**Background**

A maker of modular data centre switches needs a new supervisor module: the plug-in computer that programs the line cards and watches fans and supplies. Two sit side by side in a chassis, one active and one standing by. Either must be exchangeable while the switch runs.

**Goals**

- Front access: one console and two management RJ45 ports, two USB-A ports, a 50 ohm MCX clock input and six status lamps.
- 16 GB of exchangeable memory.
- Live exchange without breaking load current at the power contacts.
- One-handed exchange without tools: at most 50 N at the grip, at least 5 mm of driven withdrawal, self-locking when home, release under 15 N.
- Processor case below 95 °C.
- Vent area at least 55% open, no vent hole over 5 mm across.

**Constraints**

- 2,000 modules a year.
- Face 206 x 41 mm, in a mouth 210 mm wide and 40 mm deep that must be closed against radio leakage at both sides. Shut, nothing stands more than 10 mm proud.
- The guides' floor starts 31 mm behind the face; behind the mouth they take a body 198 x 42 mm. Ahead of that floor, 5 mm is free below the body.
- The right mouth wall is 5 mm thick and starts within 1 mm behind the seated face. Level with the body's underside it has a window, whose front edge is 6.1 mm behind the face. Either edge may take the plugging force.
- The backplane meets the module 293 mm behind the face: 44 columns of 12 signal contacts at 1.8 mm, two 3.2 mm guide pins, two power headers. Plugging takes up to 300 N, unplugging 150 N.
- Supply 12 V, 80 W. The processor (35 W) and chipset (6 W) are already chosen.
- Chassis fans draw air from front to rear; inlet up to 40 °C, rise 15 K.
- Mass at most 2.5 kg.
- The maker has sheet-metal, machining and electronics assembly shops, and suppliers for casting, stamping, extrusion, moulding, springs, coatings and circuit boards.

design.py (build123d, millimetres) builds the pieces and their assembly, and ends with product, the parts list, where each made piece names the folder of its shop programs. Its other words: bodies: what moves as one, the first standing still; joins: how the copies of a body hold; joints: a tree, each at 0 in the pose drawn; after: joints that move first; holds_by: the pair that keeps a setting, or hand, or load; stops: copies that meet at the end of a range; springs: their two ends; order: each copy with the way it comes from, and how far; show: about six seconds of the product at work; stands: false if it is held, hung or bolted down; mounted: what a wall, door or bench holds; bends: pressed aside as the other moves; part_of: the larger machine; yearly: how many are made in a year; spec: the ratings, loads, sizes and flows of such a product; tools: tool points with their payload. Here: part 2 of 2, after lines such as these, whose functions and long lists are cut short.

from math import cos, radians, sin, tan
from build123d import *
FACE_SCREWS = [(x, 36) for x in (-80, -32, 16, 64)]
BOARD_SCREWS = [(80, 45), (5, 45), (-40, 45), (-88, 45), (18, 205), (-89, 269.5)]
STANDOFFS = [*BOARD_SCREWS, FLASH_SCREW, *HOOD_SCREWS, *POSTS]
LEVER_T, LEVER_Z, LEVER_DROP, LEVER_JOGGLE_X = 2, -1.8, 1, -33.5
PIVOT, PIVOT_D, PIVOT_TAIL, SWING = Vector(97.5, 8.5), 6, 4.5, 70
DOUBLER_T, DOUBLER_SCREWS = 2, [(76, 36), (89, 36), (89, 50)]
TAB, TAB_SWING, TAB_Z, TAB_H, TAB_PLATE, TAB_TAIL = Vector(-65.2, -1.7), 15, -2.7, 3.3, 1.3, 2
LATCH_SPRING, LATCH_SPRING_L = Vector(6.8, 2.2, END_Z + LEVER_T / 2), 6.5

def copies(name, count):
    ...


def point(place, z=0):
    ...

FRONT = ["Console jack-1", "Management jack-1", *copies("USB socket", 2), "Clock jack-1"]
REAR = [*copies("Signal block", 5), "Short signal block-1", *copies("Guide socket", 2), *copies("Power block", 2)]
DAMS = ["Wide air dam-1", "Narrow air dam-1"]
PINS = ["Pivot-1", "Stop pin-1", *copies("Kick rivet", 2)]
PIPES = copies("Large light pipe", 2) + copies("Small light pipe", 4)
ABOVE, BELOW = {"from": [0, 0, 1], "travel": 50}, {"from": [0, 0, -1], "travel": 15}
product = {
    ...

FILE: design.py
    "joins": [
        *[[c, "Tray-1", "press"] for c in copies("Standoff", len(STANDOFFS)) + copies("Side nut", 4)],
        ["Rear standoff-1", "Cover-1", "press"],  # standoffs and nuts are self-clinching: the sheet flows into a groove
        *[[c, "Faceplate-1", "press"] for c in [*PIPES, "Catch standoff-1"]],
        *[[c, "Faceplate-1", "glue"] for c in copies("Gasket", 2)],
        *[[c, "Doubler-1", "stake"] for c in PINS],
        ["Tab rivet-1", "Lever-1", "stake"],
        ["Insulator-1", "Tray-1", "glue"],
        *[[c, "Cover-1", "glue"] for c in DAMS],
        *[[c, "Board-1", "solder"] for c in [*FRONT, "Processor-1", "Chipset-1", *copies("Memory socket", 2), "Flash spacer-1"]],
        ["Flash module-1", "Board-1", "solder"],  # only its header is soldered; the module plugs on and is screwed down
        *[[c, "Board-1", "press"] for c in REAR],
        *[[f"Memory module-{k}", f"Memory socket-{k}", "snap"] for k in (1, 2)],
        *[[f"{chip} thermal pad-1", f"{chip} heat sink-1", "glue"] for chip in ("Processor", "Chipset")],  # tacky on one side
        *[["Backplate film-1", c, "glue"] for c in ("Backplate-1", "Board-1")],
        *[[c, "Board-1", "snap"] for c in copies("Push pin", 2)],
    ],

    "joints": [
        {"name": "eject", "type": "hinge", "on": "frame", "moves": "lever", "at": point(PIVOT), "axis": [0, 0, 1], "range": [0, SWING],
         "after": {"release": TAB_SWING}, "holds_by": ["Release tab-1", "Catch pin-1"]},  # only the first 3 degrees need the tab; on closing its ramp lifts it
        {"name": "release", "type": "hinge", "on": "lever", "moves": "release", "at": point(TAB), "axis": [0, 0, 1], "range": [0, TAB_SWING]},
    ],
    "stops": [
        {"joint": "eject", "at": 0, "between": ["Lever-1", "Catch pin-1"]},
        {"joint": "eject", "at": SWING, "between": ["Lever-1", "Stop pin-1"]},
        *[{"joint": "release", "at": a, "between": ["Release tab-1", "Lever-1"]} for a in (0, TAB_SWING)],
    ],
    "bends": [["Kick spring-1", "Lever-1"]],
    "springs": [{"copy": "Latch spring-1", "from": ["release", point(TAB + LATCH_SPRING, LATCH_SPRING.Z)],
                 "to": ["lever", point(TAB + LATCH_SPRING + (0, LATCH_SPRING_L), LATCH_SPRING.Z)]}],
    "order": [
        {"put": ["Tray-1"]},
        {"put": copies("Standoff", len(STANDOFFS)), **BELOW},
        {"put": ["Side nut-1", "Side nut-2"], "from": [1, 0, 0], "travel": 15},
        {"put": ["Side nut-3", "Side nut-4"], "from": [-1, 0, 0], "travel": 15},
        {"put": ["Insulator-1"], **ABOVE},
        {"group": "ejector", "steps": [
            {"put": ["Doubler-1"]},
            {"put": ["Wave washer-1", *copies("Kick washer", 2)], **BELOW},
            {"group": "handle", "steps": [
                {"put": ["Lever-1"]},
                {"put": ["Release tab-1"], **ABOVE},
                {"put": ["Tab rivet-1"], **ABOVE},
                {"put": ["Latch spring-1"], **BELOW}]},
            {"put": ["@handle"], **BELOW},
            {"put": ["Kick spring-1"], **BELOW},
            {"put": PINS, **BELOW}]},
        {"put": ["@ejector"], **ABOVE},
        {"put": copies("Doubler screw", len(DOUBLER_SCREWS)), **BELOW},
        {"group": "board", "steps": [
            {"put": ["Board-1"]},
            {"put": ["Processor-1", "Chipset-1", *copies("Memory socket", 2), "Flash spacer-1"], **ABOVE},
            {"put": [*FRONT, "Console contacts-1", *copies("Management contacts", 2), *copies("Link lamp", 4)], **ABOVE},
            {"put": ["Flash module-1"], **ABOVE},
            *[{"put": [c], **ABOVE} for c in REAR[:-2]],
            *[{"put": [c, *copies("Earth contact", 8)[4 * k:4 * k + 4], *copies("Supply contact", 6)[3 * k:3 * k + 3], f"Sense contact-{k + 1}"], **ABOVE}
              for k, c in enumerate(REAR[-2:])],
            {"group": "backplate", "steps": [{"put": ["Backplate-1"]}, {"put": ["Backplate film-1"], **ABOVE}]},
            {"put": ["@backplate"], **BELOW},
            {"put": copies("Guide screw", 2), **BELOW},
            {"put": ["Processor thermal pad-1", "Chipset thermal pad-1"], **ABOVE},
            {"put": ["Processor heat sink-1", "Chipset heat sink-1"], **ABOVE},
            {"put": copies("Sink spring", 4) + copies("Pin spring", 2), **ABOVE},
            {"put": copies("Shoulder screw", 4) + copies("Push pin", 2), **ABOVE},
            {"put": copies("Memory module", 2), **ABOVE}]},
        {"put": ["@board"], **ABOVE},
        {"put": ["Hood-1"], **ABOVE},
        {"put": [*copies("Board screw", len(BOARD_SCREWS)), *copies("Hood screw", 2), "Flash screw-1", *copies("Cover post", 2)], **ABOVE},
        {"group": "front", "steps": [{"put": ["Faceplate-1"]}, {"put": ["Catch standoff-1"], **BELOW}, {"put": PIPES, "from": [0, 1, 0], "travel": 45}]},
        {"put": ["@front"], "from": [0, -1, 0], "travel": 45},
        {"put": [*copies("Face screw", len(FACE_SCREWS)), "Catch pin-1"], **BELOW},
        {"group": "lid", "steps": [{"put": ["Cover-1"]}, {"put": ["Rear standoff-1"], **ABOVE}, {"put": DAMS, "from": [0, 0, -1], "travel": 45}]},
        {"put": ["@lid"], "path": [[0, 12, 0], [0, 0, 50]]},
        {"put": ["Cover screw-1", "Cover screw-2"], **ABOVE},
        {"put": ["Cover screw-3", "Cover screw-4", "Gasket-1"], "from": [-1, 0, 0], "travel": 15},
        {"put": ["Cover screw-5", "Cover screw-6", "Gasket-2"], "from": [1, 0, 0], "travel": 15},
    ],
    "show": [
        {"move": {"release": TAB_SWING}, "seconds": 0.6}, {"move": {"eject": SWING}, "seconds": 1.6},
        {"move": {"eject": 0}, "seconds": 1.6}, {"move": {"release": 0}, "seconds": 0.4}, {"light": True, "seconds": 1.8},
    ],
    "stands": False, "mounted": ["Tray-1"], "part_of": "modular switch chassis",
    "spec": {
        "size": [217, 300, 46], "grams": 2150, "volts": 12, "watts": 80,
        "loads": [{"joint": "eject", "newtons": 50}, {"on": "Lever-1", "newtons": 300, "way": [0, 1, 0], "at": point(PIVOT + (12, -2.3), LEVER_Z + LEVER_T / 2)}],
        "mates": [["Console jack-1", "RJ45 jack"], ["Management jack-1", "RJ45 jack"]],
        "swap": {"pull": [0, -1, 0], "grip": "Lever-1", "release": "release", "tools": False},
        "air": {"in": [0, -1, 0], "watts": 80, "rise": 15, "inlet": 40},
    },
}
